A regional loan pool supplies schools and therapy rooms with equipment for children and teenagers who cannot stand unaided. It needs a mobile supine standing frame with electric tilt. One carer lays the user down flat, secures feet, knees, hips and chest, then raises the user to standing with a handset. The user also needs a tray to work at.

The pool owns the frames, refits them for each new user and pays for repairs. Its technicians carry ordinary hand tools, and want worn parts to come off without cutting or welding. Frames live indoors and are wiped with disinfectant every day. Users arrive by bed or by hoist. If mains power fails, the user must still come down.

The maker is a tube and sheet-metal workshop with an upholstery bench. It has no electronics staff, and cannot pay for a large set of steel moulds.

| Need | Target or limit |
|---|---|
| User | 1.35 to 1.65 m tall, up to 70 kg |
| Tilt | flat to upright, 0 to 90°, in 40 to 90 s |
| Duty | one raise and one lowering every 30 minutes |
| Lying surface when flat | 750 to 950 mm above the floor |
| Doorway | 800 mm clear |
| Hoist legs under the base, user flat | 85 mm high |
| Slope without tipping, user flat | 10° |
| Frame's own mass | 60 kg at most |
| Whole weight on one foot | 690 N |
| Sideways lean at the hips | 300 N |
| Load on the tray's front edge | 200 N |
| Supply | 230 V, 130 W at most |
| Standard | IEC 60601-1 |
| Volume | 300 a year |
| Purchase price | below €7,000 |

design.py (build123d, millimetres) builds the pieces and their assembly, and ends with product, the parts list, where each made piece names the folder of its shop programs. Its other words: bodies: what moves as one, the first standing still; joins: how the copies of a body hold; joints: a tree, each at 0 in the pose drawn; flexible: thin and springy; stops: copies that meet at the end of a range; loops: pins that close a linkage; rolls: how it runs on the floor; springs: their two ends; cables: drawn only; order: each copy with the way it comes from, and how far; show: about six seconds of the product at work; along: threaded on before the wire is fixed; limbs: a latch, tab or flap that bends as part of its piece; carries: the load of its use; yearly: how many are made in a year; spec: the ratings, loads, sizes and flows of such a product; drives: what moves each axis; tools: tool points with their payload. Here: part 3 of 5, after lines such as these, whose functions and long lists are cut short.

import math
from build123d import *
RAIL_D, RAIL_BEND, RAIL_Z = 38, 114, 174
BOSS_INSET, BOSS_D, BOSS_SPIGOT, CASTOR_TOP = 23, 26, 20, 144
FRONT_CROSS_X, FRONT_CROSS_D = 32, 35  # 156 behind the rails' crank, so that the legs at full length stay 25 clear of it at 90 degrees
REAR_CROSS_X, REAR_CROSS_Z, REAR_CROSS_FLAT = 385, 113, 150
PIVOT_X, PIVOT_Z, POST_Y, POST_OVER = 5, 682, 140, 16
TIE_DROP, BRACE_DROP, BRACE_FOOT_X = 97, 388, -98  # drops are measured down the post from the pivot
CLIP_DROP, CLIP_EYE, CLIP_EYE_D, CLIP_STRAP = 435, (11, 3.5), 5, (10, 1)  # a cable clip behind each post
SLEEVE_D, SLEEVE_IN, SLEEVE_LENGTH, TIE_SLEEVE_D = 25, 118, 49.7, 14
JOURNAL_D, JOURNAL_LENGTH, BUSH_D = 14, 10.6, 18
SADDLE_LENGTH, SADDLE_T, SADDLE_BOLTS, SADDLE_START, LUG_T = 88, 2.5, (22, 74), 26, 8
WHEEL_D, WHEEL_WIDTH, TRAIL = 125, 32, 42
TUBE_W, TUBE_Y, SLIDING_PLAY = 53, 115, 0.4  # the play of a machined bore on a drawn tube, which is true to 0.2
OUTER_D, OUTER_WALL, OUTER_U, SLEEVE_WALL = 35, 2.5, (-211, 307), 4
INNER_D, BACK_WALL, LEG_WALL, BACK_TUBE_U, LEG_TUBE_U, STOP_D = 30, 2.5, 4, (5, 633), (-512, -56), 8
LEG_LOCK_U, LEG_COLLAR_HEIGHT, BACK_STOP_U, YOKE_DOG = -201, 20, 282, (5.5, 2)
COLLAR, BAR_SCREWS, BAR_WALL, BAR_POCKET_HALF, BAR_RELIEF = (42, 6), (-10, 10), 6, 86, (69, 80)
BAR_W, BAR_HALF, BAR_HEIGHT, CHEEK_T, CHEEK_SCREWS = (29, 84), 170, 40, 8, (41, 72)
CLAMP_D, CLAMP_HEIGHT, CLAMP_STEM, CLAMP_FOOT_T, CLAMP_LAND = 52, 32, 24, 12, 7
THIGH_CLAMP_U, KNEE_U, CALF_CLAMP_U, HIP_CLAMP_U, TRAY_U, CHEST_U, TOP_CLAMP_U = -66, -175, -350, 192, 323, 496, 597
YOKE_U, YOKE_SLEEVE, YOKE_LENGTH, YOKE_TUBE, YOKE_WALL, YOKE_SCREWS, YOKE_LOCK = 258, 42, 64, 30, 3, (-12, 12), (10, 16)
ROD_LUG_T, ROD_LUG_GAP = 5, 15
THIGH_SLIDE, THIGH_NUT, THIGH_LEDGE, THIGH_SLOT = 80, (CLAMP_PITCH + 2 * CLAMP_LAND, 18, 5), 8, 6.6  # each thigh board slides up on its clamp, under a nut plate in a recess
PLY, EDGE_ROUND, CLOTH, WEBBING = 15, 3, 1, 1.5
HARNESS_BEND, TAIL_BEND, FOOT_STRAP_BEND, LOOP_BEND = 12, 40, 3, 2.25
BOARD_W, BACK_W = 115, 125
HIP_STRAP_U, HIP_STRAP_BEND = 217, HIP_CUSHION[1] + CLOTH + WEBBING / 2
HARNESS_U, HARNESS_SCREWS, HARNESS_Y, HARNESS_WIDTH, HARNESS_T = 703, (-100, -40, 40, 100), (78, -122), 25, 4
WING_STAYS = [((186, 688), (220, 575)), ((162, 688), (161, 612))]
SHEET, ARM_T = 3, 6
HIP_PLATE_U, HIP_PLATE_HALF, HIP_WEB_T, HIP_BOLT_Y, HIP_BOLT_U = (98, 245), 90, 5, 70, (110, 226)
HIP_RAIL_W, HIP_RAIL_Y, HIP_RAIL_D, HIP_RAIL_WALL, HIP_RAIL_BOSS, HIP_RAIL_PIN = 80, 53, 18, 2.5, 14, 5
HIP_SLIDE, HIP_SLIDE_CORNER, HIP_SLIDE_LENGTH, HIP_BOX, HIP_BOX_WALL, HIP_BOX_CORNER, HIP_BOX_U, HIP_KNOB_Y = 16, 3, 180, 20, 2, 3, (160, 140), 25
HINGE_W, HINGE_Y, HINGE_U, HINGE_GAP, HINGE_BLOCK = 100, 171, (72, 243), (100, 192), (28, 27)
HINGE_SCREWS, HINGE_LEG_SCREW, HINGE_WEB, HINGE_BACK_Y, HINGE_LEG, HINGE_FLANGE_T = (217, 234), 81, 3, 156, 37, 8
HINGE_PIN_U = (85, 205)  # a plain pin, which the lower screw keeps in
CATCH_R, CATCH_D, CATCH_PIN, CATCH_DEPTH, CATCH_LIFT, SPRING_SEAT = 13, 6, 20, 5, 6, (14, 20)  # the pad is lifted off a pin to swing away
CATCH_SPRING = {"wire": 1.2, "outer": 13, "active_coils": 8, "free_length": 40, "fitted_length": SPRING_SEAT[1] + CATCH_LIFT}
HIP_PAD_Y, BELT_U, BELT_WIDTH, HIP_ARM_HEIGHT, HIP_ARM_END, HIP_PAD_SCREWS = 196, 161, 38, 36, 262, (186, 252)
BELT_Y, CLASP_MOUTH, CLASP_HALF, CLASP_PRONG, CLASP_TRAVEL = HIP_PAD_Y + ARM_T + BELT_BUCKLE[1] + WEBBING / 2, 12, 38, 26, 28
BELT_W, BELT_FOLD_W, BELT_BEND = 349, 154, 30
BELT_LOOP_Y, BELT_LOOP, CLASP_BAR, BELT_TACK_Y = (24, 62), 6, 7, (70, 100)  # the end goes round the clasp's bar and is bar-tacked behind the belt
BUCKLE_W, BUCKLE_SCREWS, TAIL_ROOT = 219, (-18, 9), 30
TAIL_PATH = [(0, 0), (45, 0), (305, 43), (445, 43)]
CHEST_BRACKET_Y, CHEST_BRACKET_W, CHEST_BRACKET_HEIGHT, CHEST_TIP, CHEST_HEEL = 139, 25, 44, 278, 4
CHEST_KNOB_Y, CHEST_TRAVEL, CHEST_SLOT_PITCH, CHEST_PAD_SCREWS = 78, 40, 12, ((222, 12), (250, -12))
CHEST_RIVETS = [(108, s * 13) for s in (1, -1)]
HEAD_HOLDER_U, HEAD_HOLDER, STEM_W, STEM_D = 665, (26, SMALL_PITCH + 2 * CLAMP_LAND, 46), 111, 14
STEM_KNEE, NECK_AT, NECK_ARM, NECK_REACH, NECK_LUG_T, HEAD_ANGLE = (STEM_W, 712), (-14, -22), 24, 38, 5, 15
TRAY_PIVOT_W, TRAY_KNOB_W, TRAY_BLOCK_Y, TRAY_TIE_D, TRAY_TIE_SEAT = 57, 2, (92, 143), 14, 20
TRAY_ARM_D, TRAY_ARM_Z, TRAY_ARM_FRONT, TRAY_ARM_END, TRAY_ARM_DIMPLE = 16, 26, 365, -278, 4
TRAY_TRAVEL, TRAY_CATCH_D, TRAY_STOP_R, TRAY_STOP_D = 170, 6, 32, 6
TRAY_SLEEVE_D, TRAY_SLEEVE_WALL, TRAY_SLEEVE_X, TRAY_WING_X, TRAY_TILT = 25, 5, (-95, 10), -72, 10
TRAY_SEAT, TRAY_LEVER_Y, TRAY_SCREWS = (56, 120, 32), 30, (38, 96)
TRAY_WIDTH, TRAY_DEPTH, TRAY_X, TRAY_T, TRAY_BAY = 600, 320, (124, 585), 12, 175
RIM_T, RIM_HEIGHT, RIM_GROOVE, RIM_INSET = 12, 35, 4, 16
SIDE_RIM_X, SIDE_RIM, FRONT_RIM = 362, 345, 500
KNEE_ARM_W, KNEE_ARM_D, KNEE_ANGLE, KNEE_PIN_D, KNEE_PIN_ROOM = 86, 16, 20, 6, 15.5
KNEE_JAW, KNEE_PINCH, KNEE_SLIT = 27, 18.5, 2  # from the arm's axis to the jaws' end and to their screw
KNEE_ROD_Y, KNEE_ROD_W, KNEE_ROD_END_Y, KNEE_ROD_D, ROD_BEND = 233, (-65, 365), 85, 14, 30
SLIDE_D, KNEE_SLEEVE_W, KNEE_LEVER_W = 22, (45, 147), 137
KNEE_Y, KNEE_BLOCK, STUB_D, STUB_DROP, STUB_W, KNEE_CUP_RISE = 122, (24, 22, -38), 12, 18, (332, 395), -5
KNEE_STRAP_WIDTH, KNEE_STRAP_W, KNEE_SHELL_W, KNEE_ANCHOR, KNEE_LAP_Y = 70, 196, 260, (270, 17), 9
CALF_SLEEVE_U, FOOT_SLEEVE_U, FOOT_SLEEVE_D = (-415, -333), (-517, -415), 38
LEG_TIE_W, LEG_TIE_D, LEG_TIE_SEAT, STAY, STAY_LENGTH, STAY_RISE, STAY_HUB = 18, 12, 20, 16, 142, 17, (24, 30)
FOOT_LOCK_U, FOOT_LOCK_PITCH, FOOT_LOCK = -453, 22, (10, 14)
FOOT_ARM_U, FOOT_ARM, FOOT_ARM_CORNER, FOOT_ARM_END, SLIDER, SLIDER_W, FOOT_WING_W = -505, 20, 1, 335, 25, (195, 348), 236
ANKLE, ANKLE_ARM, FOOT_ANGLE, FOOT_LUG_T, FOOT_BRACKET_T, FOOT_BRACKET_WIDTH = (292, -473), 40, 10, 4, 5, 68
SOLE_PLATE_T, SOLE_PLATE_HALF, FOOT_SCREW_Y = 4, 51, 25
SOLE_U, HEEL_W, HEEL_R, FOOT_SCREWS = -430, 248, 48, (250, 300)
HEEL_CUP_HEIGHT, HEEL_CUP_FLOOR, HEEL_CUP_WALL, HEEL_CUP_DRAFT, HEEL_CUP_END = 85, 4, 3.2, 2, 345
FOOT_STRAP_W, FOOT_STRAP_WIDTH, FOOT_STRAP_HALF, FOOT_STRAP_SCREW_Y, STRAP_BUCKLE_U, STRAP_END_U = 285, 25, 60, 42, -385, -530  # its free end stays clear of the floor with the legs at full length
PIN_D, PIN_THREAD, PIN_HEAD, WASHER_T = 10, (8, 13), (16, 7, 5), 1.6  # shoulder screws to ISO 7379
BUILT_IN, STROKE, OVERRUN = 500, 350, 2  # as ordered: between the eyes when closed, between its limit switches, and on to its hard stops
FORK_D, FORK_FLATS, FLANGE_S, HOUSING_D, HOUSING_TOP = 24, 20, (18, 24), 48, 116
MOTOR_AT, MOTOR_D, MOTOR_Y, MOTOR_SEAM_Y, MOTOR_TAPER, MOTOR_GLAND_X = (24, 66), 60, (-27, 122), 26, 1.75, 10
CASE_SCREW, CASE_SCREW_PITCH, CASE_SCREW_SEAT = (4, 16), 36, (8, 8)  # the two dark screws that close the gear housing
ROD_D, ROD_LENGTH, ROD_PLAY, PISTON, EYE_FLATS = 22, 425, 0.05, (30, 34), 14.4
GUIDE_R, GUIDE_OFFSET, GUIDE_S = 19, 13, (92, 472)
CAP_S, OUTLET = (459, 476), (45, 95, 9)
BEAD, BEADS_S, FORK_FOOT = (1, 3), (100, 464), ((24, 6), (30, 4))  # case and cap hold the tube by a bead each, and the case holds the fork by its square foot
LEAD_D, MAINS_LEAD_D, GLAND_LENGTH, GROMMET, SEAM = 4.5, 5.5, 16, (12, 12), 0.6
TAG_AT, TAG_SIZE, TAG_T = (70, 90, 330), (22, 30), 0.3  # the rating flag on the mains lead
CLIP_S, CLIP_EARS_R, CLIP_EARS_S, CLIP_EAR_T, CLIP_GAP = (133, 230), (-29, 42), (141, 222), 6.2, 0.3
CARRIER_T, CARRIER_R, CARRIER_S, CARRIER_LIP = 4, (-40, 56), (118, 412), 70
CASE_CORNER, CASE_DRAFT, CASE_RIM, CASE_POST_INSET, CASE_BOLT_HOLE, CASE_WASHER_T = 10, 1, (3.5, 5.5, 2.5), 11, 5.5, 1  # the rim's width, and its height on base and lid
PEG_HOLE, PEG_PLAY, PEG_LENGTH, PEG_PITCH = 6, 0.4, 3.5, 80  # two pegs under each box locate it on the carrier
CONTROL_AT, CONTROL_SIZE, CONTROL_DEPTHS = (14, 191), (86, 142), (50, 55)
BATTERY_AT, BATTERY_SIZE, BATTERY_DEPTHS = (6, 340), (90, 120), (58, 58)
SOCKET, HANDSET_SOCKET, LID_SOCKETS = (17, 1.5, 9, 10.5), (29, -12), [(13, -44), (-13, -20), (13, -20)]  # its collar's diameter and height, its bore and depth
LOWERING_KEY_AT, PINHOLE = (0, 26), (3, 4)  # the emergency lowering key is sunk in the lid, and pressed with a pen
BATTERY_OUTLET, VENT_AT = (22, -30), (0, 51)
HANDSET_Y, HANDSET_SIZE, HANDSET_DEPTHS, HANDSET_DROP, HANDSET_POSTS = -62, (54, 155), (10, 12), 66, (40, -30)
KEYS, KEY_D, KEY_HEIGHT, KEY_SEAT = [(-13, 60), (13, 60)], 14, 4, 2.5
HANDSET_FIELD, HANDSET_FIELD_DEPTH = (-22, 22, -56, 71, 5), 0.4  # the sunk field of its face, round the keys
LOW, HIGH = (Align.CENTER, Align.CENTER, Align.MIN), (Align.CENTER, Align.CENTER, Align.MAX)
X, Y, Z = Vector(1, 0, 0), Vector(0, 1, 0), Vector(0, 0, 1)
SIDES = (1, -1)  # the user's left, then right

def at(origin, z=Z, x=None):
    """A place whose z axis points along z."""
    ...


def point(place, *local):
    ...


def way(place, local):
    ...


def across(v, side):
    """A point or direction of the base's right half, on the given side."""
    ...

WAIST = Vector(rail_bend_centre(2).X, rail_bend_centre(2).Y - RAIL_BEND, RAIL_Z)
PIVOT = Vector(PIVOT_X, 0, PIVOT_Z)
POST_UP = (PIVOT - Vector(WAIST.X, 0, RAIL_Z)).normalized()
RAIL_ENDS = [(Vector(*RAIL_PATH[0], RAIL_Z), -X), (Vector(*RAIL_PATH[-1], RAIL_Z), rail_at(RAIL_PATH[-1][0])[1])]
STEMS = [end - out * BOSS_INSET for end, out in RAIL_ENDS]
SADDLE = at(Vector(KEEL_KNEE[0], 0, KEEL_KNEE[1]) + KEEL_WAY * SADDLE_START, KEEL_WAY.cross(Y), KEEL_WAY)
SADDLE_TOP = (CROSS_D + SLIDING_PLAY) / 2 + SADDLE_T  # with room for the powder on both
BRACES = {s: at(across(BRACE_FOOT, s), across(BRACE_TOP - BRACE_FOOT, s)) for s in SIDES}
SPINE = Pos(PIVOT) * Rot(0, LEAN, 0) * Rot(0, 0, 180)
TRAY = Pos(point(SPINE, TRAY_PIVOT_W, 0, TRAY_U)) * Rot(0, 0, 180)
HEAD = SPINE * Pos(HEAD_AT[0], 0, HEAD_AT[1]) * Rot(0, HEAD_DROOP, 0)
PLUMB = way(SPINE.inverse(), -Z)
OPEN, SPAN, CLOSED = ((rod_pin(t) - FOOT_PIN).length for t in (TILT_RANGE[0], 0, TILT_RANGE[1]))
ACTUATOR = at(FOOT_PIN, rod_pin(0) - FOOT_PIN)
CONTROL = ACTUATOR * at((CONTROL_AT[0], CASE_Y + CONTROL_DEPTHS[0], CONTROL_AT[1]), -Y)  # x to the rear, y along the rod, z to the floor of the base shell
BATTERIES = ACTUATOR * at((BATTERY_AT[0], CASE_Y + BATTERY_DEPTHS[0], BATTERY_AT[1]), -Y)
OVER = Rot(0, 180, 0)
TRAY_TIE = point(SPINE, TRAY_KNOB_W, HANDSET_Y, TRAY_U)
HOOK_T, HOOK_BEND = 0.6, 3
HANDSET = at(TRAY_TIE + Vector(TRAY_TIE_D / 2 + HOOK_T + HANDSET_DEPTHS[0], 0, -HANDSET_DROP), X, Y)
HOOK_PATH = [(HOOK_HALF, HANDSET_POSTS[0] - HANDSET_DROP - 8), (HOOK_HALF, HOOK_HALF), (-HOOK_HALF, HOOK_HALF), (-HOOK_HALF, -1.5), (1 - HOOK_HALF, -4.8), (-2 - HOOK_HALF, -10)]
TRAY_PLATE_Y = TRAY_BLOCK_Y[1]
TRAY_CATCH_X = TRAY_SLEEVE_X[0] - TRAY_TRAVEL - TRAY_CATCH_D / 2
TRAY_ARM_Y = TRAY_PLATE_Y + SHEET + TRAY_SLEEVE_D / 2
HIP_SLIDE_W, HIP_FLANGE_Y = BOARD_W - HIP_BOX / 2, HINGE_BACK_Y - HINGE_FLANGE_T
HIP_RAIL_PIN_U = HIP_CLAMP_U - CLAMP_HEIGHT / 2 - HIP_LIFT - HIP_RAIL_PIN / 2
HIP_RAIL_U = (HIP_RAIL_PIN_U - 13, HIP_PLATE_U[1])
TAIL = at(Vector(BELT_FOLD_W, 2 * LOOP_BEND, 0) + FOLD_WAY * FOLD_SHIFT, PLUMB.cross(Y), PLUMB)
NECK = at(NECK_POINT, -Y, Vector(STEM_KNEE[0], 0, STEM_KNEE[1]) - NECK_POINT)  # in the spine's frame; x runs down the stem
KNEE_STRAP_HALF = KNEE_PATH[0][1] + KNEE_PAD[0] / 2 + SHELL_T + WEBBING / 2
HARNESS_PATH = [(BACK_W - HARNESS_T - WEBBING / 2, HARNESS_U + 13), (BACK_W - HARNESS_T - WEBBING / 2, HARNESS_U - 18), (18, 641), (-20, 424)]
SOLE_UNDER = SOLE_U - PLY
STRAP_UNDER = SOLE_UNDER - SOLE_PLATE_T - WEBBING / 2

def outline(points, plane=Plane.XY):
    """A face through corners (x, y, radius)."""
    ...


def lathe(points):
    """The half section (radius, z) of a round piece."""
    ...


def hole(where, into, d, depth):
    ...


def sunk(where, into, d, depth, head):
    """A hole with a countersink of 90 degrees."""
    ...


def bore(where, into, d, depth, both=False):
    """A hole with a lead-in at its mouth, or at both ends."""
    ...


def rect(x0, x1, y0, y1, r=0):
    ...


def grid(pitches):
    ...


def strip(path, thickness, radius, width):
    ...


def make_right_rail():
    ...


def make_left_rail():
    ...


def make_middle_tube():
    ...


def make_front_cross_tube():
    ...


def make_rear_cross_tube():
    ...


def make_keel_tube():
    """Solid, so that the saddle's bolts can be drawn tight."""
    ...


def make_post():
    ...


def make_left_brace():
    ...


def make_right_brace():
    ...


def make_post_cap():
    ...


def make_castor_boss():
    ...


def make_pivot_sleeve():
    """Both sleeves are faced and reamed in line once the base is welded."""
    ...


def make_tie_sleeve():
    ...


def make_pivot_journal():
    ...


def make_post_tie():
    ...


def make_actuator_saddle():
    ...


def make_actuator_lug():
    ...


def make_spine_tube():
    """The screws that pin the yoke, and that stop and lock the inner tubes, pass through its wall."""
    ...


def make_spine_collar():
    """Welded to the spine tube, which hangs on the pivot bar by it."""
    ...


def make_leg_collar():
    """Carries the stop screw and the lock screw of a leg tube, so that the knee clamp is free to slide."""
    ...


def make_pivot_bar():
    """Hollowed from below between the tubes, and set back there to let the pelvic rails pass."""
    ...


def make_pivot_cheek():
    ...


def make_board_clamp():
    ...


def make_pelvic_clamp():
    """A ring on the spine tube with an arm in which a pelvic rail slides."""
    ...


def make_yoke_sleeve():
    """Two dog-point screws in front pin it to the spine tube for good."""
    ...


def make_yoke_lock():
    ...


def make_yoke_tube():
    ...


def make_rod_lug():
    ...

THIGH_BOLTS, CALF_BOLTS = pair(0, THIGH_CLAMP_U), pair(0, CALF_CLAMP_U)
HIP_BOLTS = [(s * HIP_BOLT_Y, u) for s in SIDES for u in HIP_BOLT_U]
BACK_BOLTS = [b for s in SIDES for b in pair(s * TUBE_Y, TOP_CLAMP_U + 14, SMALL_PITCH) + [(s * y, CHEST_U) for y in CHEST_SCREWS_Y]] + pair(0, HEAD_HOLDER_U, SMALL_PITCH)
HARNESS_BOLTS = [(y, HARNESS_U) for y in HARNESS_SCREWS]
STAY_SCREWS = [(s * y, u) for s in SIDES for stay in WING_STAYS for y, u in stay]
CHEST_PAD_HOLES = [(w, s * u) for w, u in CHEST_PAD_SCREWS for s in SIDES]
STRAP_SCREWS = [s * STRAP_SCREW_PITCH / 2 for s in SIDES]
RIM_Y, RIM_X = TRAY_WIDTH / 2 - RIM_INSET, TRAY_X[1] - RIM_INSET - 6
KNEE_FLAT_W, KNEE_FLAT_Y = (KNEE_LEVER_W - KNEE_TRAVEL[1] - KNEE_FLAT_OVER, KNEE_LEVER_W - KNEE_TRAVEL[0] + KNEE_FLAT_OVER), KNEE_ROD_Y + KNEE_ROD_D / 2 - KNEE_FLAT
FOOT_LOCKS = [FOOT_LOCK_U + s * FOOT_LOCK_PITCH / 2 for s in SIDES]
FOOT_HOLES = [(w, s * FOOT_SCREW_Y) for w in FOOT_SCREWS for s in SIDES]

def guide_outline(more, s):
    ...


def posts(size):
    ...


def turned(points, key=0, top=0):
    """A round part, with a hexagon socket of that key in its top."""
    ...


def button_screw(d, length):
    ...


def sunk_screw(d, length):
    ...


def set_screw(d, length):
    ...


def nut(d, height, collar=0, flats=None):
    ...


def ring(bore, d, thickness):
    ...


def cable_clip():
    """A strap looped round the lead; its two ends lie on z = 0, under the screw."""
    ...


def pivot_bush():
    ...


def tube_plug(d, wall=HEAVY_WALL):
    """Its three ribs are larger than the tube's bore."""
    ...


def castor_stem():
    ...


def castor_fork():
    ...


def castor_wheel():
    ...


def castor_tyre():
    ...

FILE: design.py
def cam_buckle(size, webbing, screws=None):
    """Its floor lies on z = 0, and its cam is drawn 0.2 into the webbing. It is screwed down, or hangs by a bar in a sewn loop."""
    (long, floor, high), half = size, webbing / 2 + 0.5
    with BuildPart() as part:
        extrude(outline(rect(-long / 2, long / 2, -half - 4, half + 4, 4)), amount=high)
        fillet(part.edges().group_by(Axis.Z)[-1], 2)
        extrude(outline(rect(-half, half, floor, floor + WEBBING - 0.2), Plane.YZ), amount=long, both=True, mode=Mode.SUBTRACT)
        extrude(outline(rect(-long, 14 - long / 2, -half, half), Plane.XY.offset(floor)), amount=high, mode=Mode.SUBTRACT)
        for s in SIDES:
            extrude(outline(rect(-long, long, s * half - 0.4, s * half + 0.4), Plane.XY.offset(high - 1.5)), amount=2, mode=Mode.SUBTRACT)  # the seam beside the lever
        if screws:
            for s in SIDES:
                sunk((screws[0], s * screws[1], floor), -Z, 5.5, floor, 11.2)
        else:
            extrude(outline(rect(-long, 8 - long / 2, -half, half)), amount=floor, mode=Mode.SUBTRACT)
            extrude(outline(rect(-long / 2, 6 - WEBBING / 2 - long / 2, 0, floor - WEBBING, WEBBING), Plane.XZ), amount=half + 1, both=True)
    return part.part


def clasp_half(x0, x1):
    """Half of a side release buckle: x runs along the webbing, whose face lies on z = 0. The belt's loop goes round the bar between its cheeks."""
    half, bar = BELT_WIDTH / 2, BELT_LOOP_Y[0] + WEBBING / 2
    with BuildPart() as part:
        extrude(outline(rect(x0, x1, -half - 5, half + 5, 3), Plane.XY.offset(-BELT_LOOP - WEBBING)), amount=11 + BELT_LOOP + WEBBING)
        fillet(part.edges().group_by(Axis.Z)[-1], 2)
        extrude(outline(rect(-half - 0.3, half + 0.3, -2 * BELT_LOOP, 0), Plane.YZ), amount=2 * CLASP_HALF, both=True, mode=Mode.SUBTRACT)
        extrude(outline(rect(bar, bar + CLASP_BAR, -BELT_LOOP, -WEBBING, LOOP_BEND - WEBBING / 2), Plane.XZ), amount=half + 1, both=True)
        extrude(outline(rect(x1 - 9, x1 - 5, -half, half)), amount=11, mode=Mode.SUBTRACT)
    return part.part


def clasp_socket():
    half = BELT_WIDTH / 2
    with BuildPart() as socket:
        add(clasp_half(-CLASP_MOUTH, CLASP_HALF))
        extrude(outline(rect(-half - 2, half + 2, 2, 8), Plane.YZ.offset(-CLASP_MOUTH)), amount=CLASP_PRONG + 2, mode=Mode.SUBTRACT)
        with Locations([(CLASP_PRONG - CLASP_MOUTH - 10, s * (half + 9), 2) for s in SIDES]):
            Cylinder(11, 10, align=LOW, mode=Mode.SUBTRACT)  # finger and thumb press the prongs here
    return socket.part


def clasp_tongue():
    reach = BELT_WIDTH / 2 + 1.8
    with BuildPart() as tongue:
        add(clasp_half(CLASP_MOUTH, CLASP_HALF))
        for y0, y1 in ((-reach, 5 - reach), (-3, 3), (reach - 5, reach)):
            extrude(outline(rect(CLASP_MOUTH - CLASP_PRONG, CLASP_MOUTH + 4, y0, y1, 2), Plane.XY.offset(2.2)), amount=5.6)
    return tongue.part


def gland():
    """Its cap nut is drawn tight on the lead."""
    with BuildPart() as part:
        add(turned([(0, 0), (6, 0), (6, GLAND_LENGTH, 3), (0, GLAND_LENGTH)]))
        for z, high in ((0, 3), (5, 6)):
            add(nut(10, high, flats=13).moved(Pos(0, 0, z)))
    return part.part


def seam(section):
    """The groove where two shells meet, round a section that lies on z = 0."""
    with BuildPart() as groove:
        with BuildSketch():
            offset(section, SEAM)
            offset(section, -SEAM, mode=Mode.SUBTRACT)
        extrude(amount=SEAM / 2, both=True)
    return groove.part


FORK_GAP, FORK_DEPTH, FORK_ROOT, EYE_DEPTH, EYE_ROOT = LUG_T + 0.4, 14, 1, -24, 4
PISTON_S = (BUILT_IN - ROD_LENGTH - OVERRUN, BUILT_IN + STROKE - ROD_LENGTH + PISTON[1] + OVERRUN)
CASE_SCREWS = [Vector(MOTOR_AT[0], MOTOR_Y[0] + CASE_SCREW_SEAT[1], MOTOR_AT[1] + s * CASE_SCREW_PITCH / 2) for s in SIDES]
CASE_THREAD = CASE_SCREW[1] + 2


def bead(s):
    with BuildPart() as band:
        extrude(guide_outline(0, s), amount=BEAD[1])
        extrude(guide_outline(-BEAD[0], s), amount=BEAD[1], mode=Mode.SUBTRACT)
    return band.part


def fork_foot():
    (neck, low), (head, high) = FORK_FOOT
    with BuildPart() as foot:
        for side, s, height in ((neck, FLANGE_S[1], low), (head, FLANGE_S[1] + low, high)):
            with Locations((0, 0, s)):
                Box(side, side, height, align=LOW)
    return foot.part

def actuator_case():
    """The gear housing with its motor, and the gland of the motor lead."""
    r, s = MOTOR_AT
    can = [(0, MOTOR_Y[0]), (MOTOR_D / 2, MOTOR_Y[0], 6), (MOTOR_D / 2, MOTOR_SEAM_Y - SEAM), (MOTOR_D / 2 - SEAM, MOTOR_SEAM_Y), (MOTOR_D / 2, MOTOR_SEAM_Y + SEAM), (MOTOR_D / 2 - MOTOR_TAPER, MOTOR_Y[1], 8), (0, MOTOR_Y[1])]
    with BuildPart() as housing:
        with Locations((0, 0, FLANGE_S[1])):
            Cylinder(HOUSING_D / 2, 66, align=LOW)
        extrude(guide_outline(HOUSING_D / 2 - GUIDE_R, 80), amount=HOUSING_TOP - 80)
        fillet(housing.edges().group_by(Axis.Z)[-1], 3)
        add(turned(can).moved(at((r, 0, s), Y)))
        add(gland().moved(at((r + MOTOR_GLAND_X, MOTOR_Y[1], s), Y)))
        with BuildPart(at((OUTLET[0], 0, OUTLET[1]), Y), mode=Mode.ADD) as outlet:
            Cylinder(OUTLET[2], 36)
            fillet(outlet.edges().filter_by(GeomType.CIRCLE), 3)
        extrude(guide_outline(0, GUIDE_S[0]), amount=HOUSING_TOP - GUIDE_S[0], mode=Mode.SUBTRACT)
        add(bead(BEADS_S[0]))
        add(fork_foot(), mode=Mode.SUBTRACT)
        hole((0, 0, PISTON_S[0]), Z, PISTON[0] + ROD_PLAY, HOUSING_TOP)
        for seat in CASE_SCREWS:
            hole(seat, -Y, *CASE_SCREW_SEAT)
            hole(seat, Y, CASE_SCREW[0], CASE_THREAD)
    return housing.part


def actuator_fork():
    with BuildPart() as fork:
        revolve(lathe([(0, -11), (FORK_D / 2 - 4, -11), (FORK_D / 2, -7), (FORK_D / 2, FLANGE_S[0] - 4), (FORK_D / 2 + 4, FLANGE_S[0]),
                       (HOUSING_D / 2 - 1, FLANGE_S[0]), (HOUSING_D / 2, FLANGE_S[0] + 1), (HOUSING_D / 2, FLANGE_S[1]), (0, FLANGE_S[1])]), Axis.Z)
        for y0, y1 in ((-FORK_GAP / 2, FORK_GAP / 2), (FORK_FLATS / 2, 25), (-25, -FORK_FLATS / 2)):
            extrude(outline(rect(y0, y1, -25, FORK_DEPTH, FORK_ROOT), Plane.YZ), amount=FORK_D, both=True, mode=Mode.SUBTRACT)
        bore((0, FORK_FLATS / 2, 0), -Y, PIN_D + 0.1, FORK_FLATS, both=True)
        add(fork_foot())
    return fork.part


def actuator_tube():
    with BuildPart() as guide:
        extrude(guide_outline(0, GUIDE_S[0]), amount=GUIDE_S[1] - GUIDE_S[0])
        hole((0, 0, GUIDE_S[0]), Z, PISTON[0] + ROD_PLAY, PISTON_S[1] - GUIDE_S[0])
        hole((0, 0, GUIDE_S[1]), -Z, ROD_D + ROD_PLAY, GUIDE_S[1] - PISTON_S[1])
        for s in BEADS_S:
            add(bead(s), mode=Mode.SUBTRACT)
    return guide.part


def actuator_cap():
    with BuildPart() as cap:
        extrude(guide_outline(4, CAP_S[0]), amount=CAP_S[1] - CAP_S[0])
        fillet(cap.edges().group_by(Axis.Z)[-1], 1.5)
        extrude(guide_outline(0, CAP_S[0]), amount=GUIDE_S[1] - CAP_S[0], mode=Mode.SUBTRACT)
        add(bead(BEADS_S[1]))
        hole((0, 0, CAP_S[1]), -Z, ROD_D + ROD_PLAY, CAP_S[1] - GUIDE_S[1])
    return cap.part


def actuator_rod():
    """Its origin is the middle of its eye."""
    shoulder = PISTON[1] - ROD_LENGTH
    with BuildPart() as rod:
        revolve(lathe([(0, -ROD_LENGTH), (PISTON[0] / 2, -ROD_LENGTH), (PISTON[0] / 2, shoulder), (ROD_D / 2, shoulder), (ROD_D / 2, 8), (ROD_D / 2 - 4, 12), (0, 12)]), Axis.Z)
        for y0, y1 in ((EYE_FLATS / 2, 25), (-25, -EYE_FLATS / 2)):
            extrude(outline(rect(y0, y1, EYE_DEPTH, 25, EYE_ROOT), Plane.YZ), amount=ROD_D, both=True, mode=Mode.SUBTRACT)
        bore((0, EYE_FLATS / 2, 0), -Y, PIN_D + 0.1, EYE_FLATS, both=True)
    return rod.part


def case(size, depths, rim=None):
    """Two drafted shells that meet on z = 0; the first stands toward +z."""
    with BuildSketch() as section:
        RectangleRounded(*size, CASE_CORNER)
    widest = offset(section.sketch, rim[0]) if rim else section.sketch
    with BuildPart() as body:
        for k, s in enumerate(SIDES):
            extrude(section.sketch, amount=depths[k], dir=s * Z, taper=CASE_DRAFT)
            fillet(body.edges().group_by(Axis.Z)[k - 1], 5)
            if rim:
                extrude(widest, amount=rim[k + 1], dir=s * Z)
        add(seam(widest), mode=Mode.SUBTRACT)
    return body.part


def mounted_case(size, depths):
    """Its four mounting holes pass outside the sealed room."""
    r = (PEG_HOLE - PEG_PLAY) / 2
    with BuildPart() as body:
        add(case(size, depths, CASE_RIM))
        for s in SIDES:
            add(turned([(0, 0), (r, 0), (r, PEG_LENGTH - 1), (r - 1, PEG_LENGTH), (0, PEG_LENGTH)]).moved(Pos(0, s * PEG_PITCH / 2, depths[0])))
        for x, y in posts(size):
            hole((x, y, depths[0]), -Z, CASE_BOLT_HOLE, sum(depths))
    return body.part


SOCKET_PLACES = [Pos(*HANDSET_SOCKET, CONTROL_DEPTHS[0])] + [Pos(x, y, -CONTROL_DEPTHS[1]) * OVER for x, y in LID_SOCKETS]  # handset, motor, mains, battery


def control_box():
    collar, high, d, deep = SOCKET
    with BuildPart() as box:
        add(mounted_case(CONTROL_SIZE, CONTROL_DEPTHS))
        for place in SOCKET_PLACES:
            with Locations(place):
                Cylinder(collar / 2, high, align=LOW)
            bore(point(place, 0, 0, high), way(place, -Z), d, deep)
        hole((*LOWERING_KEY_AT, -CONTROL_DEPTHS[1]), Z, *PINHOLE)
    return box.part


def battery_pack():
    with BuildPart() as pack:
        add(mounted_case(BATTERY_SIZE, BATTERY_DEPTHS))
        add(gland().moved(Pos(*BATTERY_OUTLET, -BATTERY_DEPTHS[1]) * OVER))
        hole((*VENT_AT, -BATTERY_DEPTHS[1]), Z, *PINHOLE)
    return pack.part


def plug():
    _, high, d, deep = SOCKET
    return turned([(0, high + 1 - deep), (d / 2, high + 1 - deep), (d / 2, high), (7.5, high), (7.5, 14, 3), (4.5, 17), (3.5, 24), (0, 24)])


def handset():
    """Its face looks toward +z; the lead leaves its lower end through a bend relief."""
    back, front = HANDSET_DEPTHS
    with BuildPart() as body:
        add(case(HANDSET_SIZE, (front, back)))
        add(turned([(0, -1), (GROMMET[0] / 2, -1), (GROMMET[0] / 2, 0), (3.2, GROMMET[1]), (0, GROMMET[1])]).moved(at((0, -HANDSET_SIZE[1] / 2, 0), -Y)))
        extrude(outline(rect(*HANDSET_FIELD), Plane.XY.offset(front - HANDSET_FIELD_DEPTH)), amount=1, taper=-10, mode=Mode.SUBTRACT)
        for x, y in KEYS:
            hole((x, y, front), -Z, KEY_D + 0.4, KEY_SEAT)
        for y in HANDSET_POSTS:
            hole((0, y, -back), Z, 5.5, 2)  # the seats of its screws
    return body.part


def handset_key():
    return turned([(0, 0), (KEY_D / 2, 0), (KEY_D / 2, KEY_HEIGHT, 1.2), (0, KEY_HEIGHT)])


def handset_hook():
    return strip(HOOK_PATH, HOOK_T, HOOK_BEND, 20)


def cord_tag():
    reach, high = TAG_SIZE
    with BuildPart() as tag:
        with BuildSketch():
            Circle(MAINS_LEAD_D / 2 + TAG_T)
            Rectangle(MAINS_LEAD_D / 2 + reach, 2 * TAG_T, align=(Align.MIN, Align.CENTER))
            Circle(MAINS_LEAD_D / 2, mode=Mode.SUBTRACT)
        extrude(amount=high / 2, both=True)
    return tag.part


def mains_plug():
    """CEE 7/17: pins of 4.8, 19 apart."""
    with BuildPart() as part:
        add(turned([(0, 0), (18, 0), (18, 18, 3), (12, 32, 8), (5, 38), (4, 56), (0, 56)]))
        with Locations([(0, s * 9.5, 0) for s in SIDES]):
            Cylinder(2.4, 19, align=HIGH)
    return part.part


# ---- Where each copy stands. Lists of pairs hold the left copies first.
def half(side, u=0):
    """The spine's frame at height u, turned over on the right so that y points outward."""
    return SPINE * Pos(0, 0, u) * Rot(90 - 90 * side, 0, 0)


def both(u, *places):
    return [half(s, u) * p for s in SIDES for p in places]


def beside(y, *places):
    """The same way up on both sides."""
    return [SPINE * Pos(0, s * y, 0) * p for s in SIDES for p in places]


def facing(w, y=0):
    """A board's place: x across, y up the spine, z forward."""
    return at((w, y, 0), X, Y)


def radial(direction, distance, u=0):
    """A screw that points at a spine tube."""
    return at(Vector(TUBE_W, 0, u) + direction * distance, direction)


def stay_place(side, ends):
    a, b = (Vector(BACK_W, side * y, u) for y, u in ends)
    return SPINE * at(a, -X, b - a)


TUBE = Pos(TUBE_W, TUBE_Y, 0)
SPINE_TUBES = [SPINE * Pos(TUBE_W, s * TUBE_Y, 0) * Rot(0, 0, 90 - 90 * s) for s in SIDES]
CASTORS = [Pos(across(stem, s).X, across(stem, s).Y, 0) for s in SIDES for stem in STEMS]
POSTS = [at(PIVOT - Y * s * POST_Y, POST_UP) for s in SIDES]
CABLE_CLIPS = [post * at((RAIL_D / 2, 0, -CLIP_DROP), X, s * Y) for post, s in zip(POSTS, SIDES)]
JOURNAL_Y = SLEEVE_IN + SLEEVE_LENGTH
HIP_BOARD_W = BOARD_W + SHEET
HIP_CORE_Y, CHEST_CORE_Y = HIP_PAD_Y - CLOTH - PLY, CHEST_BRACKET_Y - CLOTH - PLY
HIP_GUIDES = [half(s, u) * at((HIP_SLIDE_W, 0, 0), Y, X) for s, u in zip(SIDES, HIP_BOX_U)]
STAYS = SPINE * at((LEG_TIE_W, 0, CALF_CLAMP_U), Vector(-math.cos(math.radians(STAY_RISE)), 0, math.sin(math.radians(STAY_RISE))))
HARNESS_DOWN = (Vector(HARNESS_PATH[3][0], 0, HARNESS_PATH[3][1]) - Vector(HARNESS_PATH[2][0], 0, HARNESS_PATH[2][1])).normalized()
HARNESS_OUT = Y.cross(HARNESS_DOWN)
FOOT_STRAPS = [SPINE * Pos(FOOT_STRAP_W, s * TUBE_Y, 0) * Rot(0, 0, 90 - 90 * s) * facing(0) for s in SIDES]  # x outward, y up the spine
STRAP_PLATES = [p * at((s * FOOT_STRAP_SCREW_Y, STRAP_UNDER - WEBBING / 2, 0), -Y, Z) for p in FOOT_STRAPS for s in SIDES]
HARNESS_CLAMPS = [SPINE * at((BACK_W - HARNESS_T - WEBBING, y, HARNESS_U), -X, Y) for y in HARNESS_Y]
KNEE_CUPS = both(KNEE_U + KNEE_CUP_RISE, Pos(0, KNEE_Y, 0))
KNEE_PLATES = [p * at((KNEE_ANCHOR[0], -KNEE_STRAP_HALF - WEBBING / 2, s * KNEE_ANCHOR[1]), -Y, Z) for p in KNEE_CUPS for s in SIDES]
CLASPS = both(BELT_U, at((BELT_W + WEBBING / 2, 0, 0), X, Y))
TRAY_TOP = TRAY_ARM_Z + TRAY_SEAT[2] / 2 + TRAY_T
EYE = ACTUATOR * Pos(0, 0, SPAN)
SOCKETS = [CONTROL * place for place in SOCKET_PLACES]
CORD_TAG = ACTUATOR * at(TAG_AT, (0, -3, 5), X)
MAINS_PLUG = at((88, 10, 545), (-0.25, 0, 1))
BELTS = both(BELT_U, Pos(0, BELT_Y, 0))
TAILS = [SPINE * at((TAIL.position.X, s * (BELT_Y + TAIL.position.Y), BELT_U + TAIL.position.Z), PLUMB.cross(s * Y), PLUMB) for s in SIDES]

PLACES = {
    "Left rail": [Pos(0, 0, RAIL_Z)],
    "Right rail": [Pos(0, 0, RAIL_Z)],
    "Middle tube": [at((WAIST.X, 0, RAIL_Z), Y)],
    "Front cross tube": [at((FRONT_CROSS_X, 0, RAIL_Z), Y)],
    "Rear cross tube": [at((REAR_CROSS_X, 0, 0), X, Y)],
    "Keel tube": [at((0, 0, 0), -Y, X)],
    "Left brace": [BRACES[1]],
    "Right brace": [BRACES[-1]],
    "Post": POSTS,
    "Post cap": [p * Pos(0, 0, POST_OVER) for p in POSTS],
    "Pivot sleeve": both(0, at((0, SLEEVE_IN, 0), Y)),
    "Tie sleeve": [at(PIVOT - POST_UP * TIE_DROP - Y * s * (POST_Y - RAIL_D / 2), -s * Y) for s in SIDES],
    "Castor boss": [c * Pos(0, 0, CASTOR_TOP) for c in CASTORS],
    "Tube plug": [at(across(end, s), across(out, s)) for s in SIDES for end, out in RAIL_ENDS],
    "Post tie": [at(PIVOT - POST_UP * TIE_DROP, Y)],
    "Tie bolt": [at(PIVOT - POST_UP * TIE_DROP + Y * s * (POST_Y + RAIL_D / 2), s * Y) for s in SIDES],
    "Cable clip": CABLE_CLIPS,
    "Cable clip screw": [clip * Pos(0, 0, 2 * CLIP_STRAP[1]) for clip in CABLE_CLIPS],
    "Actuator saddle": [SADDLE * at((SADDLE_LENGTH / 2, 0, 0), X, Y)],
    "Actuator lug": [SADDLE * at((0, 0, 0), -Y, X)],
    "Saddle bolt": [SADDLE * at((x, -SADDLE_TOP, 0), -Y) for x in SADDLE_BOLTS],
    "Saddle nut": [SADDLE * at((x, SADDLE_TOP, 0), Y) for x in SADDLE_BOLTS],
    "Castor stem": CASTORS,
    "Castor fork": CASTORS,
    "Castor wheel": [c * at((TRAIL, 0, WHEEL_D / 2), Y) for c in CASTORS],
    "Castor tyre": [c * at((TRAIL, 0, WHEEL_D / 2), Y) for c in CASTORS],
    "Pivot journal": both(0, at((0, JOURNAL_Y, 0), Y)),
    "Pivot washer": both(0, at((0, JOURNAL_Y + JOURNAL_LENGTH, 0), Y), at((0, SLEEVE_IN, 0), -Y)),
    "Pivot bolt": both(0, at((0, JOURNAL_Y + JOURNAL_LENGTH + 2, 0), Y)),
    "Pivot nut": both(0, at((0, SLEEVE_IN - 2, 0), -Y)),
    "Pivot bar": [SPINE],
    "Pivot cheek": both(0, at((0, BAR_HALF, 0), Y, X)),
    "Pivot bush": both(0, at((0, BAR_HALF, 0), Y)),
    "Cheek screw": both(0, *(at((w, BAR_HALF + CHEEK_T, 0), Y) for w in CHEEK_SCREWS)),
    "Spine tube": beside(TUBE_Y, Pos(TUBE_W, 0, 0)),
    "Spine collar": beside(TUBE_Y, Pos(TUBE_W, 0, BAR_HEIGHT / 2)),
    "Spine set screw": beside(TUBE_Y, *(radial(X, OUTER_D / 2 + 12, u) for u in BAR_SCREWS)),
    "Board clamp": both(THIGH_CLAMP_U, TUBE),
    "Thigh set screw": both(THIGH_CLAMP_U, *(Pos(0, TUBE_Y, 0) * radial(out, OUTER_D / 2 + 8) for out in (Y, -X))),
    "Pelvic clamp": both(HIP_CLAMP_U, TUBE),
    "Pelvic set screw": both(HIP_CLAMP_U, Pos(0, TUBE_Y, 0) * radial(Y, OUTER_D / 2 + 8)),
    "Leg collar": both(LEG_LOCK_U, TUBE * Pos(0, 0, -LEG_COLLAR_HEIGHT / 2)),
    "Lock screw": [half(s, u) * Pos(0, TUBE_Y, 0) * radial(Y, INNER_D / 2 + 12) for s in SIDES for u in (LEG_LOCK_U, CALF_CLAMP_U)],
    "Yoke sleeve": [p * Pos(0, 0, YOKE_U) for p in SPINE_TUBES],
    "Yoke tube": [SPINE * at((TUBE_W, 0, YOKE_U), Y, Z)],
    "Rod lug": beside((ROD_LUG_GAP + ROD_LUG_T) / 2, at((TUBE_W, 0, YOKE_U), -Y, X)),
    "Yoke lock": beside(TUBE_Y, *(Pos(TUBE_W - s * (YOKE_SLEEVE + YOKE_LOCK[0]) / 2, 0, YOKE_U) for s in SIDES)),
    "Yoke bolt": beside(TUBE_Y, *(radial(-X, INNER_D / 2 + 20, YOKE_U + u) for u in YOKE_SCREWS)),
    "Yoke pin": beside(TUBE_Y, *(radial(X, OUTER_D / 2 - YOKE_DOG[1] + 16, YOKE_U + u) for u in YOKE_SCREWS)),
    "Yoke weld nut": [p * at((0, -YOKE_SLEEVE / 2, BACK_STOP_U), -Y) for p in SPINE_TUBES],
    "Back stop screw": [p * at((0, -YOKE_SLEEVE / 2 - 5, BACK_STOP_U), -Y) for p in SPINE_TUBES],
    **{f"Thigh {part}": beside(TUBE_Y, facing(BOARD_W + (PLY if part != "board" else 0))) for part in ("board", "foam", "band", "face")},
    "Thigh screw": beside(TUBE_Y, *(at((BOARD_W - CLAMP_FOOT_T, y, u), -X) for y, u in THIGH_BOLTS)),
    "Thigh nut plate": beside(TUBE_Y, at((BOARD_W + THIGH_LEDGE, 0, THIGH_CLAMP_U), X, Y)),
    "Pelvic plate": [SPINE * facing(BOARD_W)],
    "Pelvic web": beside(HIP_RAIL_Y, at((0, HIP_WEB_T / 2, 0), -Y, X)),
    "Pelvic rail": beside(HIP_RAIL_Y, Pos(HIP_RAIL_W, 0, 0)),
    "Rail plug": beside(HIP_RAIL_Y, *(at((HIP_RAIL_W, 0, u), out) for u, out in zip(HIP_RAIL_U, (-Z, Z)))),
    "Rail stop pin": beside(HIP_RAIL_Y, at((HIP_RAIL_W, -12, HIP_RAIL_PIN_U), Y)),
    "Rail knob": both(HIP_CLAMP_U, at((HIP_RAIL_W - HIP_RAIL_D / 2 - 16, HIP_RAIL_Y, 0), -X)),
    "Pelvic guide": HIP_GUIDES,
    "Pelvic weld nut": [p * at((-HIP_BOX / 2, 0, HIP_KNOB_Y), -X) for p in HIP_GUIDES],
    "Pelvic knob": [p * at((-HIP_SLIDE / 2 - 12, 0, HIP_KNOB_Y), -X) for p in HIP_GUIDES],
    "Pelvic slide": HIP_GUIDES,
    "Hinge flange": [SPINE * at((HINGE_W, s * HIP_FLANGE_Y, 0), s * Y, Z) for s in SIDES],
    **{f"Pelvic {part}": [SPINE * facing(HIP_BOARD_W + (PLY if part != "board" else 0))] for part in ("board", "foam", "band", "face")},
    "Pelvic screw": [SPINE * at((BOARD_W, y, u), -X) for y, u in HIP_BOLTS],
    "Pelvic T-nut": [SPINE * at((HIP_BOARD_W + PLY, y, u), X) for y, u in HIP_BOLTS],
    "Pelvic strap": [SPINE * at((HIP_BOARD_W + PLY, 0, HIP_STRAP_U), -Z, Y)],
    "Hinge fork": [SPINE * at((HINGE_W, s * HINGE_Y, 0), s * Y, Z) for s in SIDES],
    "Hinge screw": [SPINE * at((HINGE_W, s * (HINGE_BACK_Y + HINGE_BLOCK[1]), u), s * Y) for s in SIDES for u in HINGE_SCREWS],
    "Hinge leg screw": [SPINE * at((HINGE_W, s * (HINGE_BACK_Y + HINGE_LEG), HINGE_LEG_SCREW), s * Y) for s in SIDES],
    "Hinge pin": beside(HINGE_Y, Pos(HINGE_W, 0, HINGE_PIN_U[0])),
    "Catch pin": [SPINE * Pos(HINGE_W, s * (HINGE_Y + CATCH_R), HINGE_GAP[0] + CATCH_DEPTH - CATCH_PIN) for s in SIDES],
    "Catch spring": beside(HINGE_Y, Pos(HINGE_W, 0, HINGE_GAP[1] - CATCH_SPRING["fitted_length"])),
    "Hinge barrel": beside(HINGE_Y, Pos(HINGE_W, 0, HINGE_GAP[0] + ARM_T)),
    "Swing cam": both(HINGE_GAP[0] + ARM_T / 2, Pos(HINGE_W, HINGE_Y, 0)),
    "Pelvic arm": both(BELT_U, Pos(HINGE_W, HINGE_Y, 0)),
    **{f"Pelvic pad {part}": both(BELT_U, at((0, HIP_CORE_Y, 0), out * Y, X)) for part, out in (("core", 1), ("cover", 1), ("foam", -1), ("face", -1))},
    "Pelvic pad screw": both(BELT_U, *(at((w, HIP_PAD_Y + ARM_T, 0), Y) for w in HIP_PAD_SCREWS)),
    "Pelvic belt": BELTS[:1],
    "Right pelvic belt": BELTS[1:],
    "Belt pad": BELTS,
    "Tail clip": [tail * Pos(*TAIL_PATH[-1]) for tail in TAILS],
    "Belt buckle": both(BELT_U, at((BUCKLE_W, HIP_PAD_Y + ARM_T, 0), Y, X)),
    "Buckle screw": both(BELT_U, *(at((BUCKLE_W + BUCKLE_SCREWS[0], BELT_Y - WEBBING / 2, s * BUCKLE_SCREWS[1]), Y) for s in SIDES)),
    "Clasp socket": CLASPS[:1],
    "Clasp tongue": CLASPS[1:],
    "Knee clamp": beside(TUBE_Y, Pos(TUBE_W, 0, KNEE_U)),
    "Knee clamp screw": both(KNEE_U, *(Pos(0, TUBE_Y, 0) * radial(out, OUTER_D / 2 + 8) for out in (Y, -X))),
    "Knee pinch screw": beside(TUBE_Y, at((KNEE_ARM_W + KNEE_PINCH, 0, KNEE_U - CLAMP_HEIGHT / 2), -Z)),
    "Knee arm": both(KNEE_U, at((KNEE_ARM_W, 0, 0), Y, X)),
    "Knee stop pin": beside(TUBE_Y, at((KNEE_ARM_W, 0, KNEE_U + 5), -Z)),
    "Knee sleeve": both(KNEE_U, at((0, KNEE_ROD_Y, 0), X, Y)),
    "Knee weld nut": both(KNEE_U, at((KNEE_LEVER_W, KNEE_ROD_Y + SLIDE_D / 2, 0), Y)),
    "Knee sleeve lever": [SPINE * at((KNEE_LEVER_W, s * (KNEE_FLAT_Y + 12), KNEE_U), s * Y, (1, 0, 1)) for s in SIDES],
    "Knee rod": both(KNEE_U, Pos()),
    "Knee block": beside(KNEE_Y, at((KNEE_ROD_W[1], 0, KNEE_U), -Y, X)),
    "Knee block lever": [SPINE * at((KNEE_ROD_W[1], s * KNEE_Y, KNEE_U + KNEE_ROD_D / 2 + 20), Z, (1, 2 * s, 0)) for s in SIDES],
    "Stub set screw": beside(KNEE_Y, at((KNEE_ROD_W[1], 0, KNEE_U - STUB_DROP - STUB_D / 2 - 12), -Z)),
    "Knee stub": beside(KNEE_Y, at((0, 0, KNEE_U - STUB_DROP), X)),
    **{f"Knee {part}": KNEE_CUPS for part in ("shell", "pad", "strap")},
    "Knee hook tape": KNEE_CUPS,
    "Knee strap plate": KNEE_PLATES,
    "Knee strap screw": [p * Pos(x, 0, SHEET) for p in KNEE_PLATES for x in STRAP_SCREWS],
    "Back tube": SPINE_TUBES,
    "Tray clamp": both(TRAY_U, TUBE),
    "Tray tie": [SPINE * at((TRAY_KNOB_W, 0, TRAY_U), Y)],
    "Chest block": both(CHEST_U, TUBE),
    "Chest guide pin": both(CHEST_U, *(at((CHEST_BRACKET_W + 8, CHEST_KNOB_Y, s * CHEST_SLOT_PITCH), -X) for s in SIDES)),
    "Top clamp": beside(TUBE_Y, Pos(TUBE_W, 0, TOP_CLAMP_U)),
    "Tray set screw": beside(TUBE_Y, radial(X, INNER_D / 2 + 8, TRAY_U)),
    "Back set screw": [half(s, u) * Pos(0, TUBE_Y, 0) * radial(d, INNER_D / 2 + 6) for s in SIDES for u, d in ((CHEST_U, Y), (TOP_CLAMP_U + 14, -X))],
    **{f"Back {part}": [SPINE * facing(BACK_W + (PLY if part != "board" else 0))] for part in ("board", "foam", "band", "face")},
    "Back screw": [SPINE * at((BACK_W - CLAMP_FOOT_T, y, u), -X) for y, u in BACK_BOLTS],
    "Back T-nut": [SPINE * at((BACK_W + PLY, y, u), X) for y, u in BACK_BOLTS + HARNESS_BOLTS],
    "Wing stay": [stay_place(s, WING_STAYS[0]) for s in SIDES],
    "Shoulder stay": [stay_place(s, WING_STAYS[1]) for s in SIDES],
    "Harness plate": [SPINE * at((BACK_W, 0, HARNESS_U), -X, Y)],
    "Stay screw": [SPINE * at((BACK_W - SHEET, y, u), -X) for y, u in STAY_SCREWS],
    "Harness screw": [SPINE * at((BACK_W - HARNESS_T, y, u), -X) for y, u in HARNESS_BOLTS],
    "Harness strap": [SPINE * at((0, y, 0), -Y, X) for y in HARNESS_Y],
    "Harness clamp": HARNESS_CLAMPS,
    "Harness clamp screw": [p * Pos(x, 0, SHEET) for p in HARNESS_CLAMPS for x in STRAP_SCREWS],
    "Harness buckle": [SPINE * at(Vector(HARNESS_PATH[3][0], y, HARNESS_PATH[3][1]) - HARNESS_DOWN * 12 + HARNESS_OUT * WEBBING / 2, HARNESS_OUT, HARNESS_DOWN) for y in HARNESS_Y],
    "Chest bracket": both(CHEST_U, Pos()),
    "Chest rivet": both(CHEST_U, *(at((w, CHEST_BRACKET_Y + ARM_T, u), Y) for w, u in CHEST_RIVETS)),
    "Chest knob": both(CHEST_U, at((CHEST_BRACKET_W - ARM_T, CHEST_KNOB_Y, 0), -X)),
    **{f"Chest pad {part}": both(CHEST_U, at((0, CHEST_CORE_Y, 0), out * Y, X)) for part, out in (("core", 1), ("cover", 1), ("foam", -1), ("face", -1))},
    "Chest pad screw": both(CHEST_U, *(at((w, CHEST_BRACKET_Y + ARM_T, u), Y) for w, u in CHEST_PAD_HOLES)),
    "Head holder": [SPINE * Pos(STEM_W, 0, HEAD_HOLDER_U)],
    "Head wing screw": [SPINE * at((STEM_W - STEM_D / 2 - 16, 0, HEAD_HOLDER_U), -X, Y)],
    "Head stem": [SPINE * at((0, 0, 0), -Y, X)],
    "Head lug": [SPINE * NECK],
    "Head tab": [HEAD * at((0, -NECK_LUG_T / 2, 0), -Y, X)],
    "Neck screw": [SPINE * NECK * at((x, 0, -NECK_LUG_T / 2), -Z) for x in (0, NECK_ARM)],
    "Head sleeve": [HEAD * at((0, 0, 0), X, Z)],
    "Head weld nut": [HEAD * Pos(0, 0, SLIDE_D / 2)],
    "Head lever": [HEAD * at((0, 0, STEM_D / 2 + 12), Z, -X)],
    "Head bar": [HEAD * at((0, 0, 0), X, Z)],
    "Head shell": [HEAD],
    "Head pad": [HEAD],
    "Tray plate": [TRAY * at((0, s * (TRAY_PLATE_Y + SHEET / 2), 0), -Y, X) for s in SIDES],
    "Tray pivot screw": both(TRAY_U, at((TRAY_PIVOT_W, TRAY_PLATE_Y + 4, 0), Y)),
    "Tray stop pin": both(TRAY_U, at((TRAY_PIVOT_W - TRAY_STOP_R, TRAY_PLATE_Y - 12, 0), Y)),
    "Tray thumb screw": both(TRAY_U, at((TRAY_KNOB_W, TRAY_PLATE_Y + SHEET, 0), Y)),
    "Tray sleeve": [TRAY * at((0, s * TRAY_ARM_Y, TRAY_ARM_Z), X, Z) for s in SIDES],
    "Tray weld nut": [TRAY * Pos(TRAY_WING_X, s * TRAY_ARM_Y, TRAY_ARM_Z + TRAY_SLEEVE_D / 2) for s in SIDES],
    "Tray wing screw": [TRAY * at((TRAY_WING_X, s * TRAY_ARM_Y, TRAY_ARM_Z + TRAY_ARM_D / 2 + 16), Z, (2, -1, 0)) for s in SIDES],
    "Left tray arm": [TRAY * Pos(0, 0, TRAY_ARM_Z)],
    "Right tray arm": [TRAY * Pos(0, 0, TRAY_ARM_Z)],

    "Tray catch": [TRAY * at((TRAY_CATCH_X, s * TRAY_ARM_Y, TRAY_ARM_Z - TRAY_ARM_D / 2), -Z) for s in SIDES],
    "Tray seat": [TRAY * at((TRAY_ARM_FRONT, 0, TRAY_ARM_Z), -Y, X)],
    "Tray lever": [TRAY * at((TRAY_ARM_FRONT, s * TRAY_LEVER_Y, TRAY_ARM_Z - TRAY_ARM_D / 2 + TRAY_ARM_DIMPLE - 16), -Z, (s, s * 0.3, 0)) for s in SIDES],
    "Tray board": [TRAY * Pos(0, 0, TRAY_TOP - TRAY_T)],
    "Tray screw": [TRAY * Pos(TRAY_ARM_FRONT + x, y, TRAY_TOP) for x, y in grid(TRAY_SCREWS)],
    "Side rim": [TRAY * at((SIDE_RIM_X, s * RIM_Y + RIM_T / 2, TRAY_TOP), -Y, X) for s in SIDES],
    "Front rim": [TRAY * at((RIM_X - RIM_T / 2, 0, TRAY_TOP), X, Y)],
    "Leg tube": SPINE_TUBES,
    "Leg stop screw": [p * at((0, -CLAMP_D / 2, LEG_LOCK_U), -Y) for p in SPINE_TUBES],
    "Leg plug": beside(TUBE_Y, at((TUBE_W, 0, LEG_TUBE_U[0]), -Z)),
    "Calf sleeve": SPINE_TUBES,
    "Calf clamp": both(CALF_CLAMP_U, TUBE),
    "Leg tie": [SPINE * at((LEG_TIE_W, 0, CALF_CLAMP_U), Y)],
    "Tie set screw": both(CALF_CLAMP_U, at((LEG_TIE_W - LEG_TIE_D / 2 - 8, TUBE_Y - 4, 0), -X)),
    "Stay hub": [STAYS * at((0, -STAY_HUB[1] / 2, 0), Y, X)],
    "Leg stay": [STAYS * Pos(0, s * (STAY_HUB[1] + STAY) / 2, 0) for s in SIDES],
    "Stay knob": [STAYS * at((LEG_TIE_D / 2 + 16, 0, 0), X)],
    **{f"Calf {part}": beside(TUBE_Y, facing(BOARD_W + (PLY if part != "board" else 0))) for part in ("board", "foam", "band", "face")},
    "Calf screw": beside(TUBE_Y, *(at((BOARD_W - CLAMP_FOOT_T, y, u), -X) for y, u in CALF_BOLTS)),
    "Calf T-nut": beside(TUBE_Y, *(at((BOARD_W + PLY, y, u), X) for y, u in CALF_BOLTS)),
    "Foot sleeve": beside(TUBE_Y, Pos(TUBE_W, 0, 0)),
    "Foot lock": beside(TUBE_Y, Pos(TUBE_W - (FOOT_SLEEVE_D + FOOT_LOCK[0]) / 2, 0, FOOT_LOCK_U)),
    "Foot lock bolt": beside(TUBE_Y, radial(-X, INNER_D / 2 + 16, FOOT_LOCKS[0])),
    "Foot index bolt": beside(TUBE_Y, radial(-X, FOOT_SLEEVE_D / 2 + FOOT_LOCK[0], FOOT_LOCKS[1])),
    "Foot arm": beside(TUBE_Y, at((0, 0, FOOT_ARM_U), X, Z)),
    "Foot slider": beside(TUBE_Y, at((0, 0, FOOT_ARM_U), X, -Z)),
    "Weld nut": beside(TUBE_Y, at((FOOT_WING_W, 0, FOOT_ARM_U - SLIDER / 2), -Z)),
    "Foot wing screw": beside(TUBE_Y, at((FOOT_WING_W, 0, FOOT_ARM_U - FOOT_ARM / 2 - 16), -Z, (1, 2, 0))),
    "Foot lug": beside(TUBE_Y, at((ANKLE[0], -(SLIDER + FOOT_LUG_T) / 2, ANKLE[1]), -Y, X)),
    "Foot bracket": beside(TUBE_Y, at((0, FOOT_BRACKET_T - SLIDER / 2, 0), -Y, X)),
    "Sole plate": beside(TUBE_Y, Pos(0, 0, SOLE_UNDER - SOLE_PLATE_T)),
    "Ankle washer": beside(TUBE_Y, *(at((w, -SLIDER / 2 - FOOT_LUG_T, ANKLE[1]), -Y) for w in (ANKLE[0], ANKLE[0] - ANKLE_ARM))),
    "Ankle screw": beside(TUBE_Y, *(at((w, -SLIDER / 2 - FOOT_LUG_T - WASHER_T, ANKLE[1]), -Y) for w in (ANKLE[0], ANKLE[0] - ANKLE_ARM))),
    "Ankle nut": beside(TUBE_Y, *(at((w, FOOT_BRACKET_T - SLIDER / 2, ANKLE[1]), Y) for w in (ANKLE[0], ANKLE[0] - ANKLE_ARM))),
    "Foot plate": both(SOLE_U - PLY / 2, Pos(0, TUBE_Y, 0)),
    "Heel cup": beside(TUBE_Y, Pos(0, 0, SOLE_U)),
    "Foot screw": beside(TUBE_Y, *(Pos(w, y, SOLE_U + HEEL_CUP_FLOOR) for w, y in FOOT_HOLES)),
    "Foot strap": FOOT_STRAPS,
    "Buckle strap": FOOT_STRAPS,
    "Strap plate": STRAP_PLATES,
    "Strap screw": [p * Pos(x, 0, SHEET) for p in STRAP_PLATES for x in STRAP_SCREWS],
    "Strap buckle": [p * at((FOOT_STRAP_HALF + WEBBING / 2, STRAP_BUCKLE_U, 0), X, Y) for p in FOOT_STRAPS],
    "Lower pin": [ACTUATOR * at((0, -FORK_FLATS / 2, 0), -Y)],
    "Lower pin washer": [ACTUATOR * at((0, FORK_FLATS / 2, 0), Y)],
    "Lower pin nut": [ACTUATOR * at((0, FORK_FLATS / 2 + WASHER_T, 0), Y)],
    "Upper pin": [EYE * at((0, -ROD_LUG_GAP / 2 - ROD_LUG_T, 0), -Y)],
    "Upper pin washer": [EYE * at((0, ROD_LUG_GAP / 2 + ROD_LUG_T, 0), Y)],
    "Upper pin nut": [EYE * at((0, ROD_LUG_GAP / 2 + ROD_LUG_T + WASHER_T, 0), Y)],
    **{f"Actuator {part}": [ACTUATOR] for part in ("case", "fork", "tube", "cap")},
    "Actuator screw": [ACTUATOR * at(seat, -Y) for seat in CASE_SCREWS],
    "Actuator rod": [EYE],
    "Box clip": [ACTUATOR],
    "Clip screw": [ACTUATOR * at((r, GUIDE_R - CLIP_GAP - CLIP_EAR_T, s), -Y) for r in CLIP_EARS_R for s in CLIP_EARS_S],
    "Box carrier": [ACTUATOR * at((sum(CARRIER_R) / 2, 0, 0), X, Y)],
    "Control box": [CONTROL],
    "Control washer": [CONTROL * OVER * Pos(x, y, CONTROL_DEPTHS[1]) for x, y in posts(CONTROL_SIZE)],
    "Control bolt": [CONTROL * OVER * Pos(x, y, CONTROL_DEPTHS[1] + CASE_WASHER_T) for x, y in posts(CONTROL_SIZE)],
    "Plug": SOCKETS,
    "Battery pack": [BATTERIES],
    "Battery bolt": [BATTERIES * OVER * Pos(x, y, BATTERY_DEPTHS[1]) for x, y in posts(BATTERY_SIZE)],
    "Handset": [HANDSET],
    "Handset key": [HANDSET * Pos(x, y, HANDSET_DEPTHS[1] - KEY_SEAT) for x, y in KEYS],
    "Handset hook": [at(TRAY_TIE, -Y, X)],
    "Mains plug": [MAINS_PLUG],
    "Cord tag": [CORD_TAG],
}


def fitted(name, piece):
    return [place * piece for place in PLACES[name]]


if __name__ == "__main__":
    assembly = Compound(children=[
        *fitted("Left rail", make_left_rail()),  # Left rail
        *fitted("Right rail", make_right_rail()),  # Right rail
        *fitted("Middle tube", make_middle_tube()),  # Middle tube
        *fitted("Front cross tube", make_front_cross_tube()),  # Front cross tube
        *fitted("Rear cross tube", make_rear_cross_tube()),  # Rear cross tube
        *fitted("Keel tube", make_keel_tube()),  # Keel tube
        *fitted("Left brace", make_left_brace()),  # Left brace
        *fitted("Right brace", make_right_brace()),  # Right brace
        *fitted("Post", make_post()),  # Post
        *fitted("Post cap", make_post_cap()),  # Post cap
        *fitted("Pivot sleeve", make_pivot_sleeve()),  # Pivot sleeve
        *fitted("Tie sleeve", make_tie_sleeve()),  # Tie sleeve
        *fitted("Castor boss", make_castor_boss()),  # Castor boss
        *fitted("Tube plug", tube_plug(RAIL_D)),  # Tube plug
        *fitted("Post tie", make_post_tie()),  # Post tie
        *fitted("Tie bolt", button_screw(8, 60)),  # Tie bolt
        *fitted("Cable clip", cable_clip()),  # Cable clip
        *fitted("Cable clip screw", button_screw(4, 8)),  # Cable clip screw
        *fitted("Actuator saddle", make_actuator_saddle()),  # Actuator saddle
        *fitted("Actuator lug", make_actuator_lug()),  # Actuator lug
        *fitted("Saddle bolt", button_screw(8, 40)),  # Saddle bolt
        *fitted("Saddle nut", nut(8, 6.8, 2.4)),  # Saddle nut
        *fitted("Castor stem", castor_stem()),  # Castor stem
        *fitted("Castor fork", castor_fork()),  # Castor fork
        *fitted("Castor wheel", castor_wheel()),  # Castor wheel
        *fitted("Castor tyre", castor_tyre()),  # Castor tyre
        *fitted("Pivot journal", make_pivot_journal()),  # Pivot journal
        *fitted("Pivot washer", ring(10.5, 20, 2)),  # Pivot washer
        *fitted("Pivot bolt", button_screw(10, 80)),  # Pivot bolt
        *fitted("Pivot nut", nut(10, 8.4, 3)),  # Pivot nut
        *fitted("Pivot bar", make_pivot_bar()),  # Pivot bar
        *fitted("Pivot cheek", make_pivot_cheek()),  # Pivot cheek
        *fitted("Pivot bush", pivot_bush()),  # Pivot bush
        *fitted("Cheek screw", sunk_screw(8, 25)),  # Cheek screw
        *fitted("Spine tube", make_spine_tube()),  # Spine tube
        *fitted("Spine collar", make_spine_collar()),  # Spine collar
        *fitted("Spine set screw", set_screw(8, 12)),  # Spine set screw
        *fitted("Board clamp", make_board_clamp()),  # Board clamp
        *fitted("Thigh set screw", set_screw(8, 8)),  # Thigh set screw
        *fitted("Pelvic clamp", make_pelvic_clamp()),  # Pelvic clamp
        *fitted("Pelvic set screw", set_screw(8, 8)),  # Pelvic set screw
        *fitted("Leg collar", make_leg_collar()),  # Leg collar
        *fitted("Lock screw", set_screw(8, 12)),  # Lock screw
        *fitted("Yoke sleeve", make_yoke_sleeve()),  # Yoke sleeve
        *fitted("Yoke tube", make_yoke_tube()),  # Yoke tube
        *fitted("Rod lug", make_rod_lug()),  # Rod lug
        *fitted("Yoke lock", make_yoke_lock()),  # Yoke lock
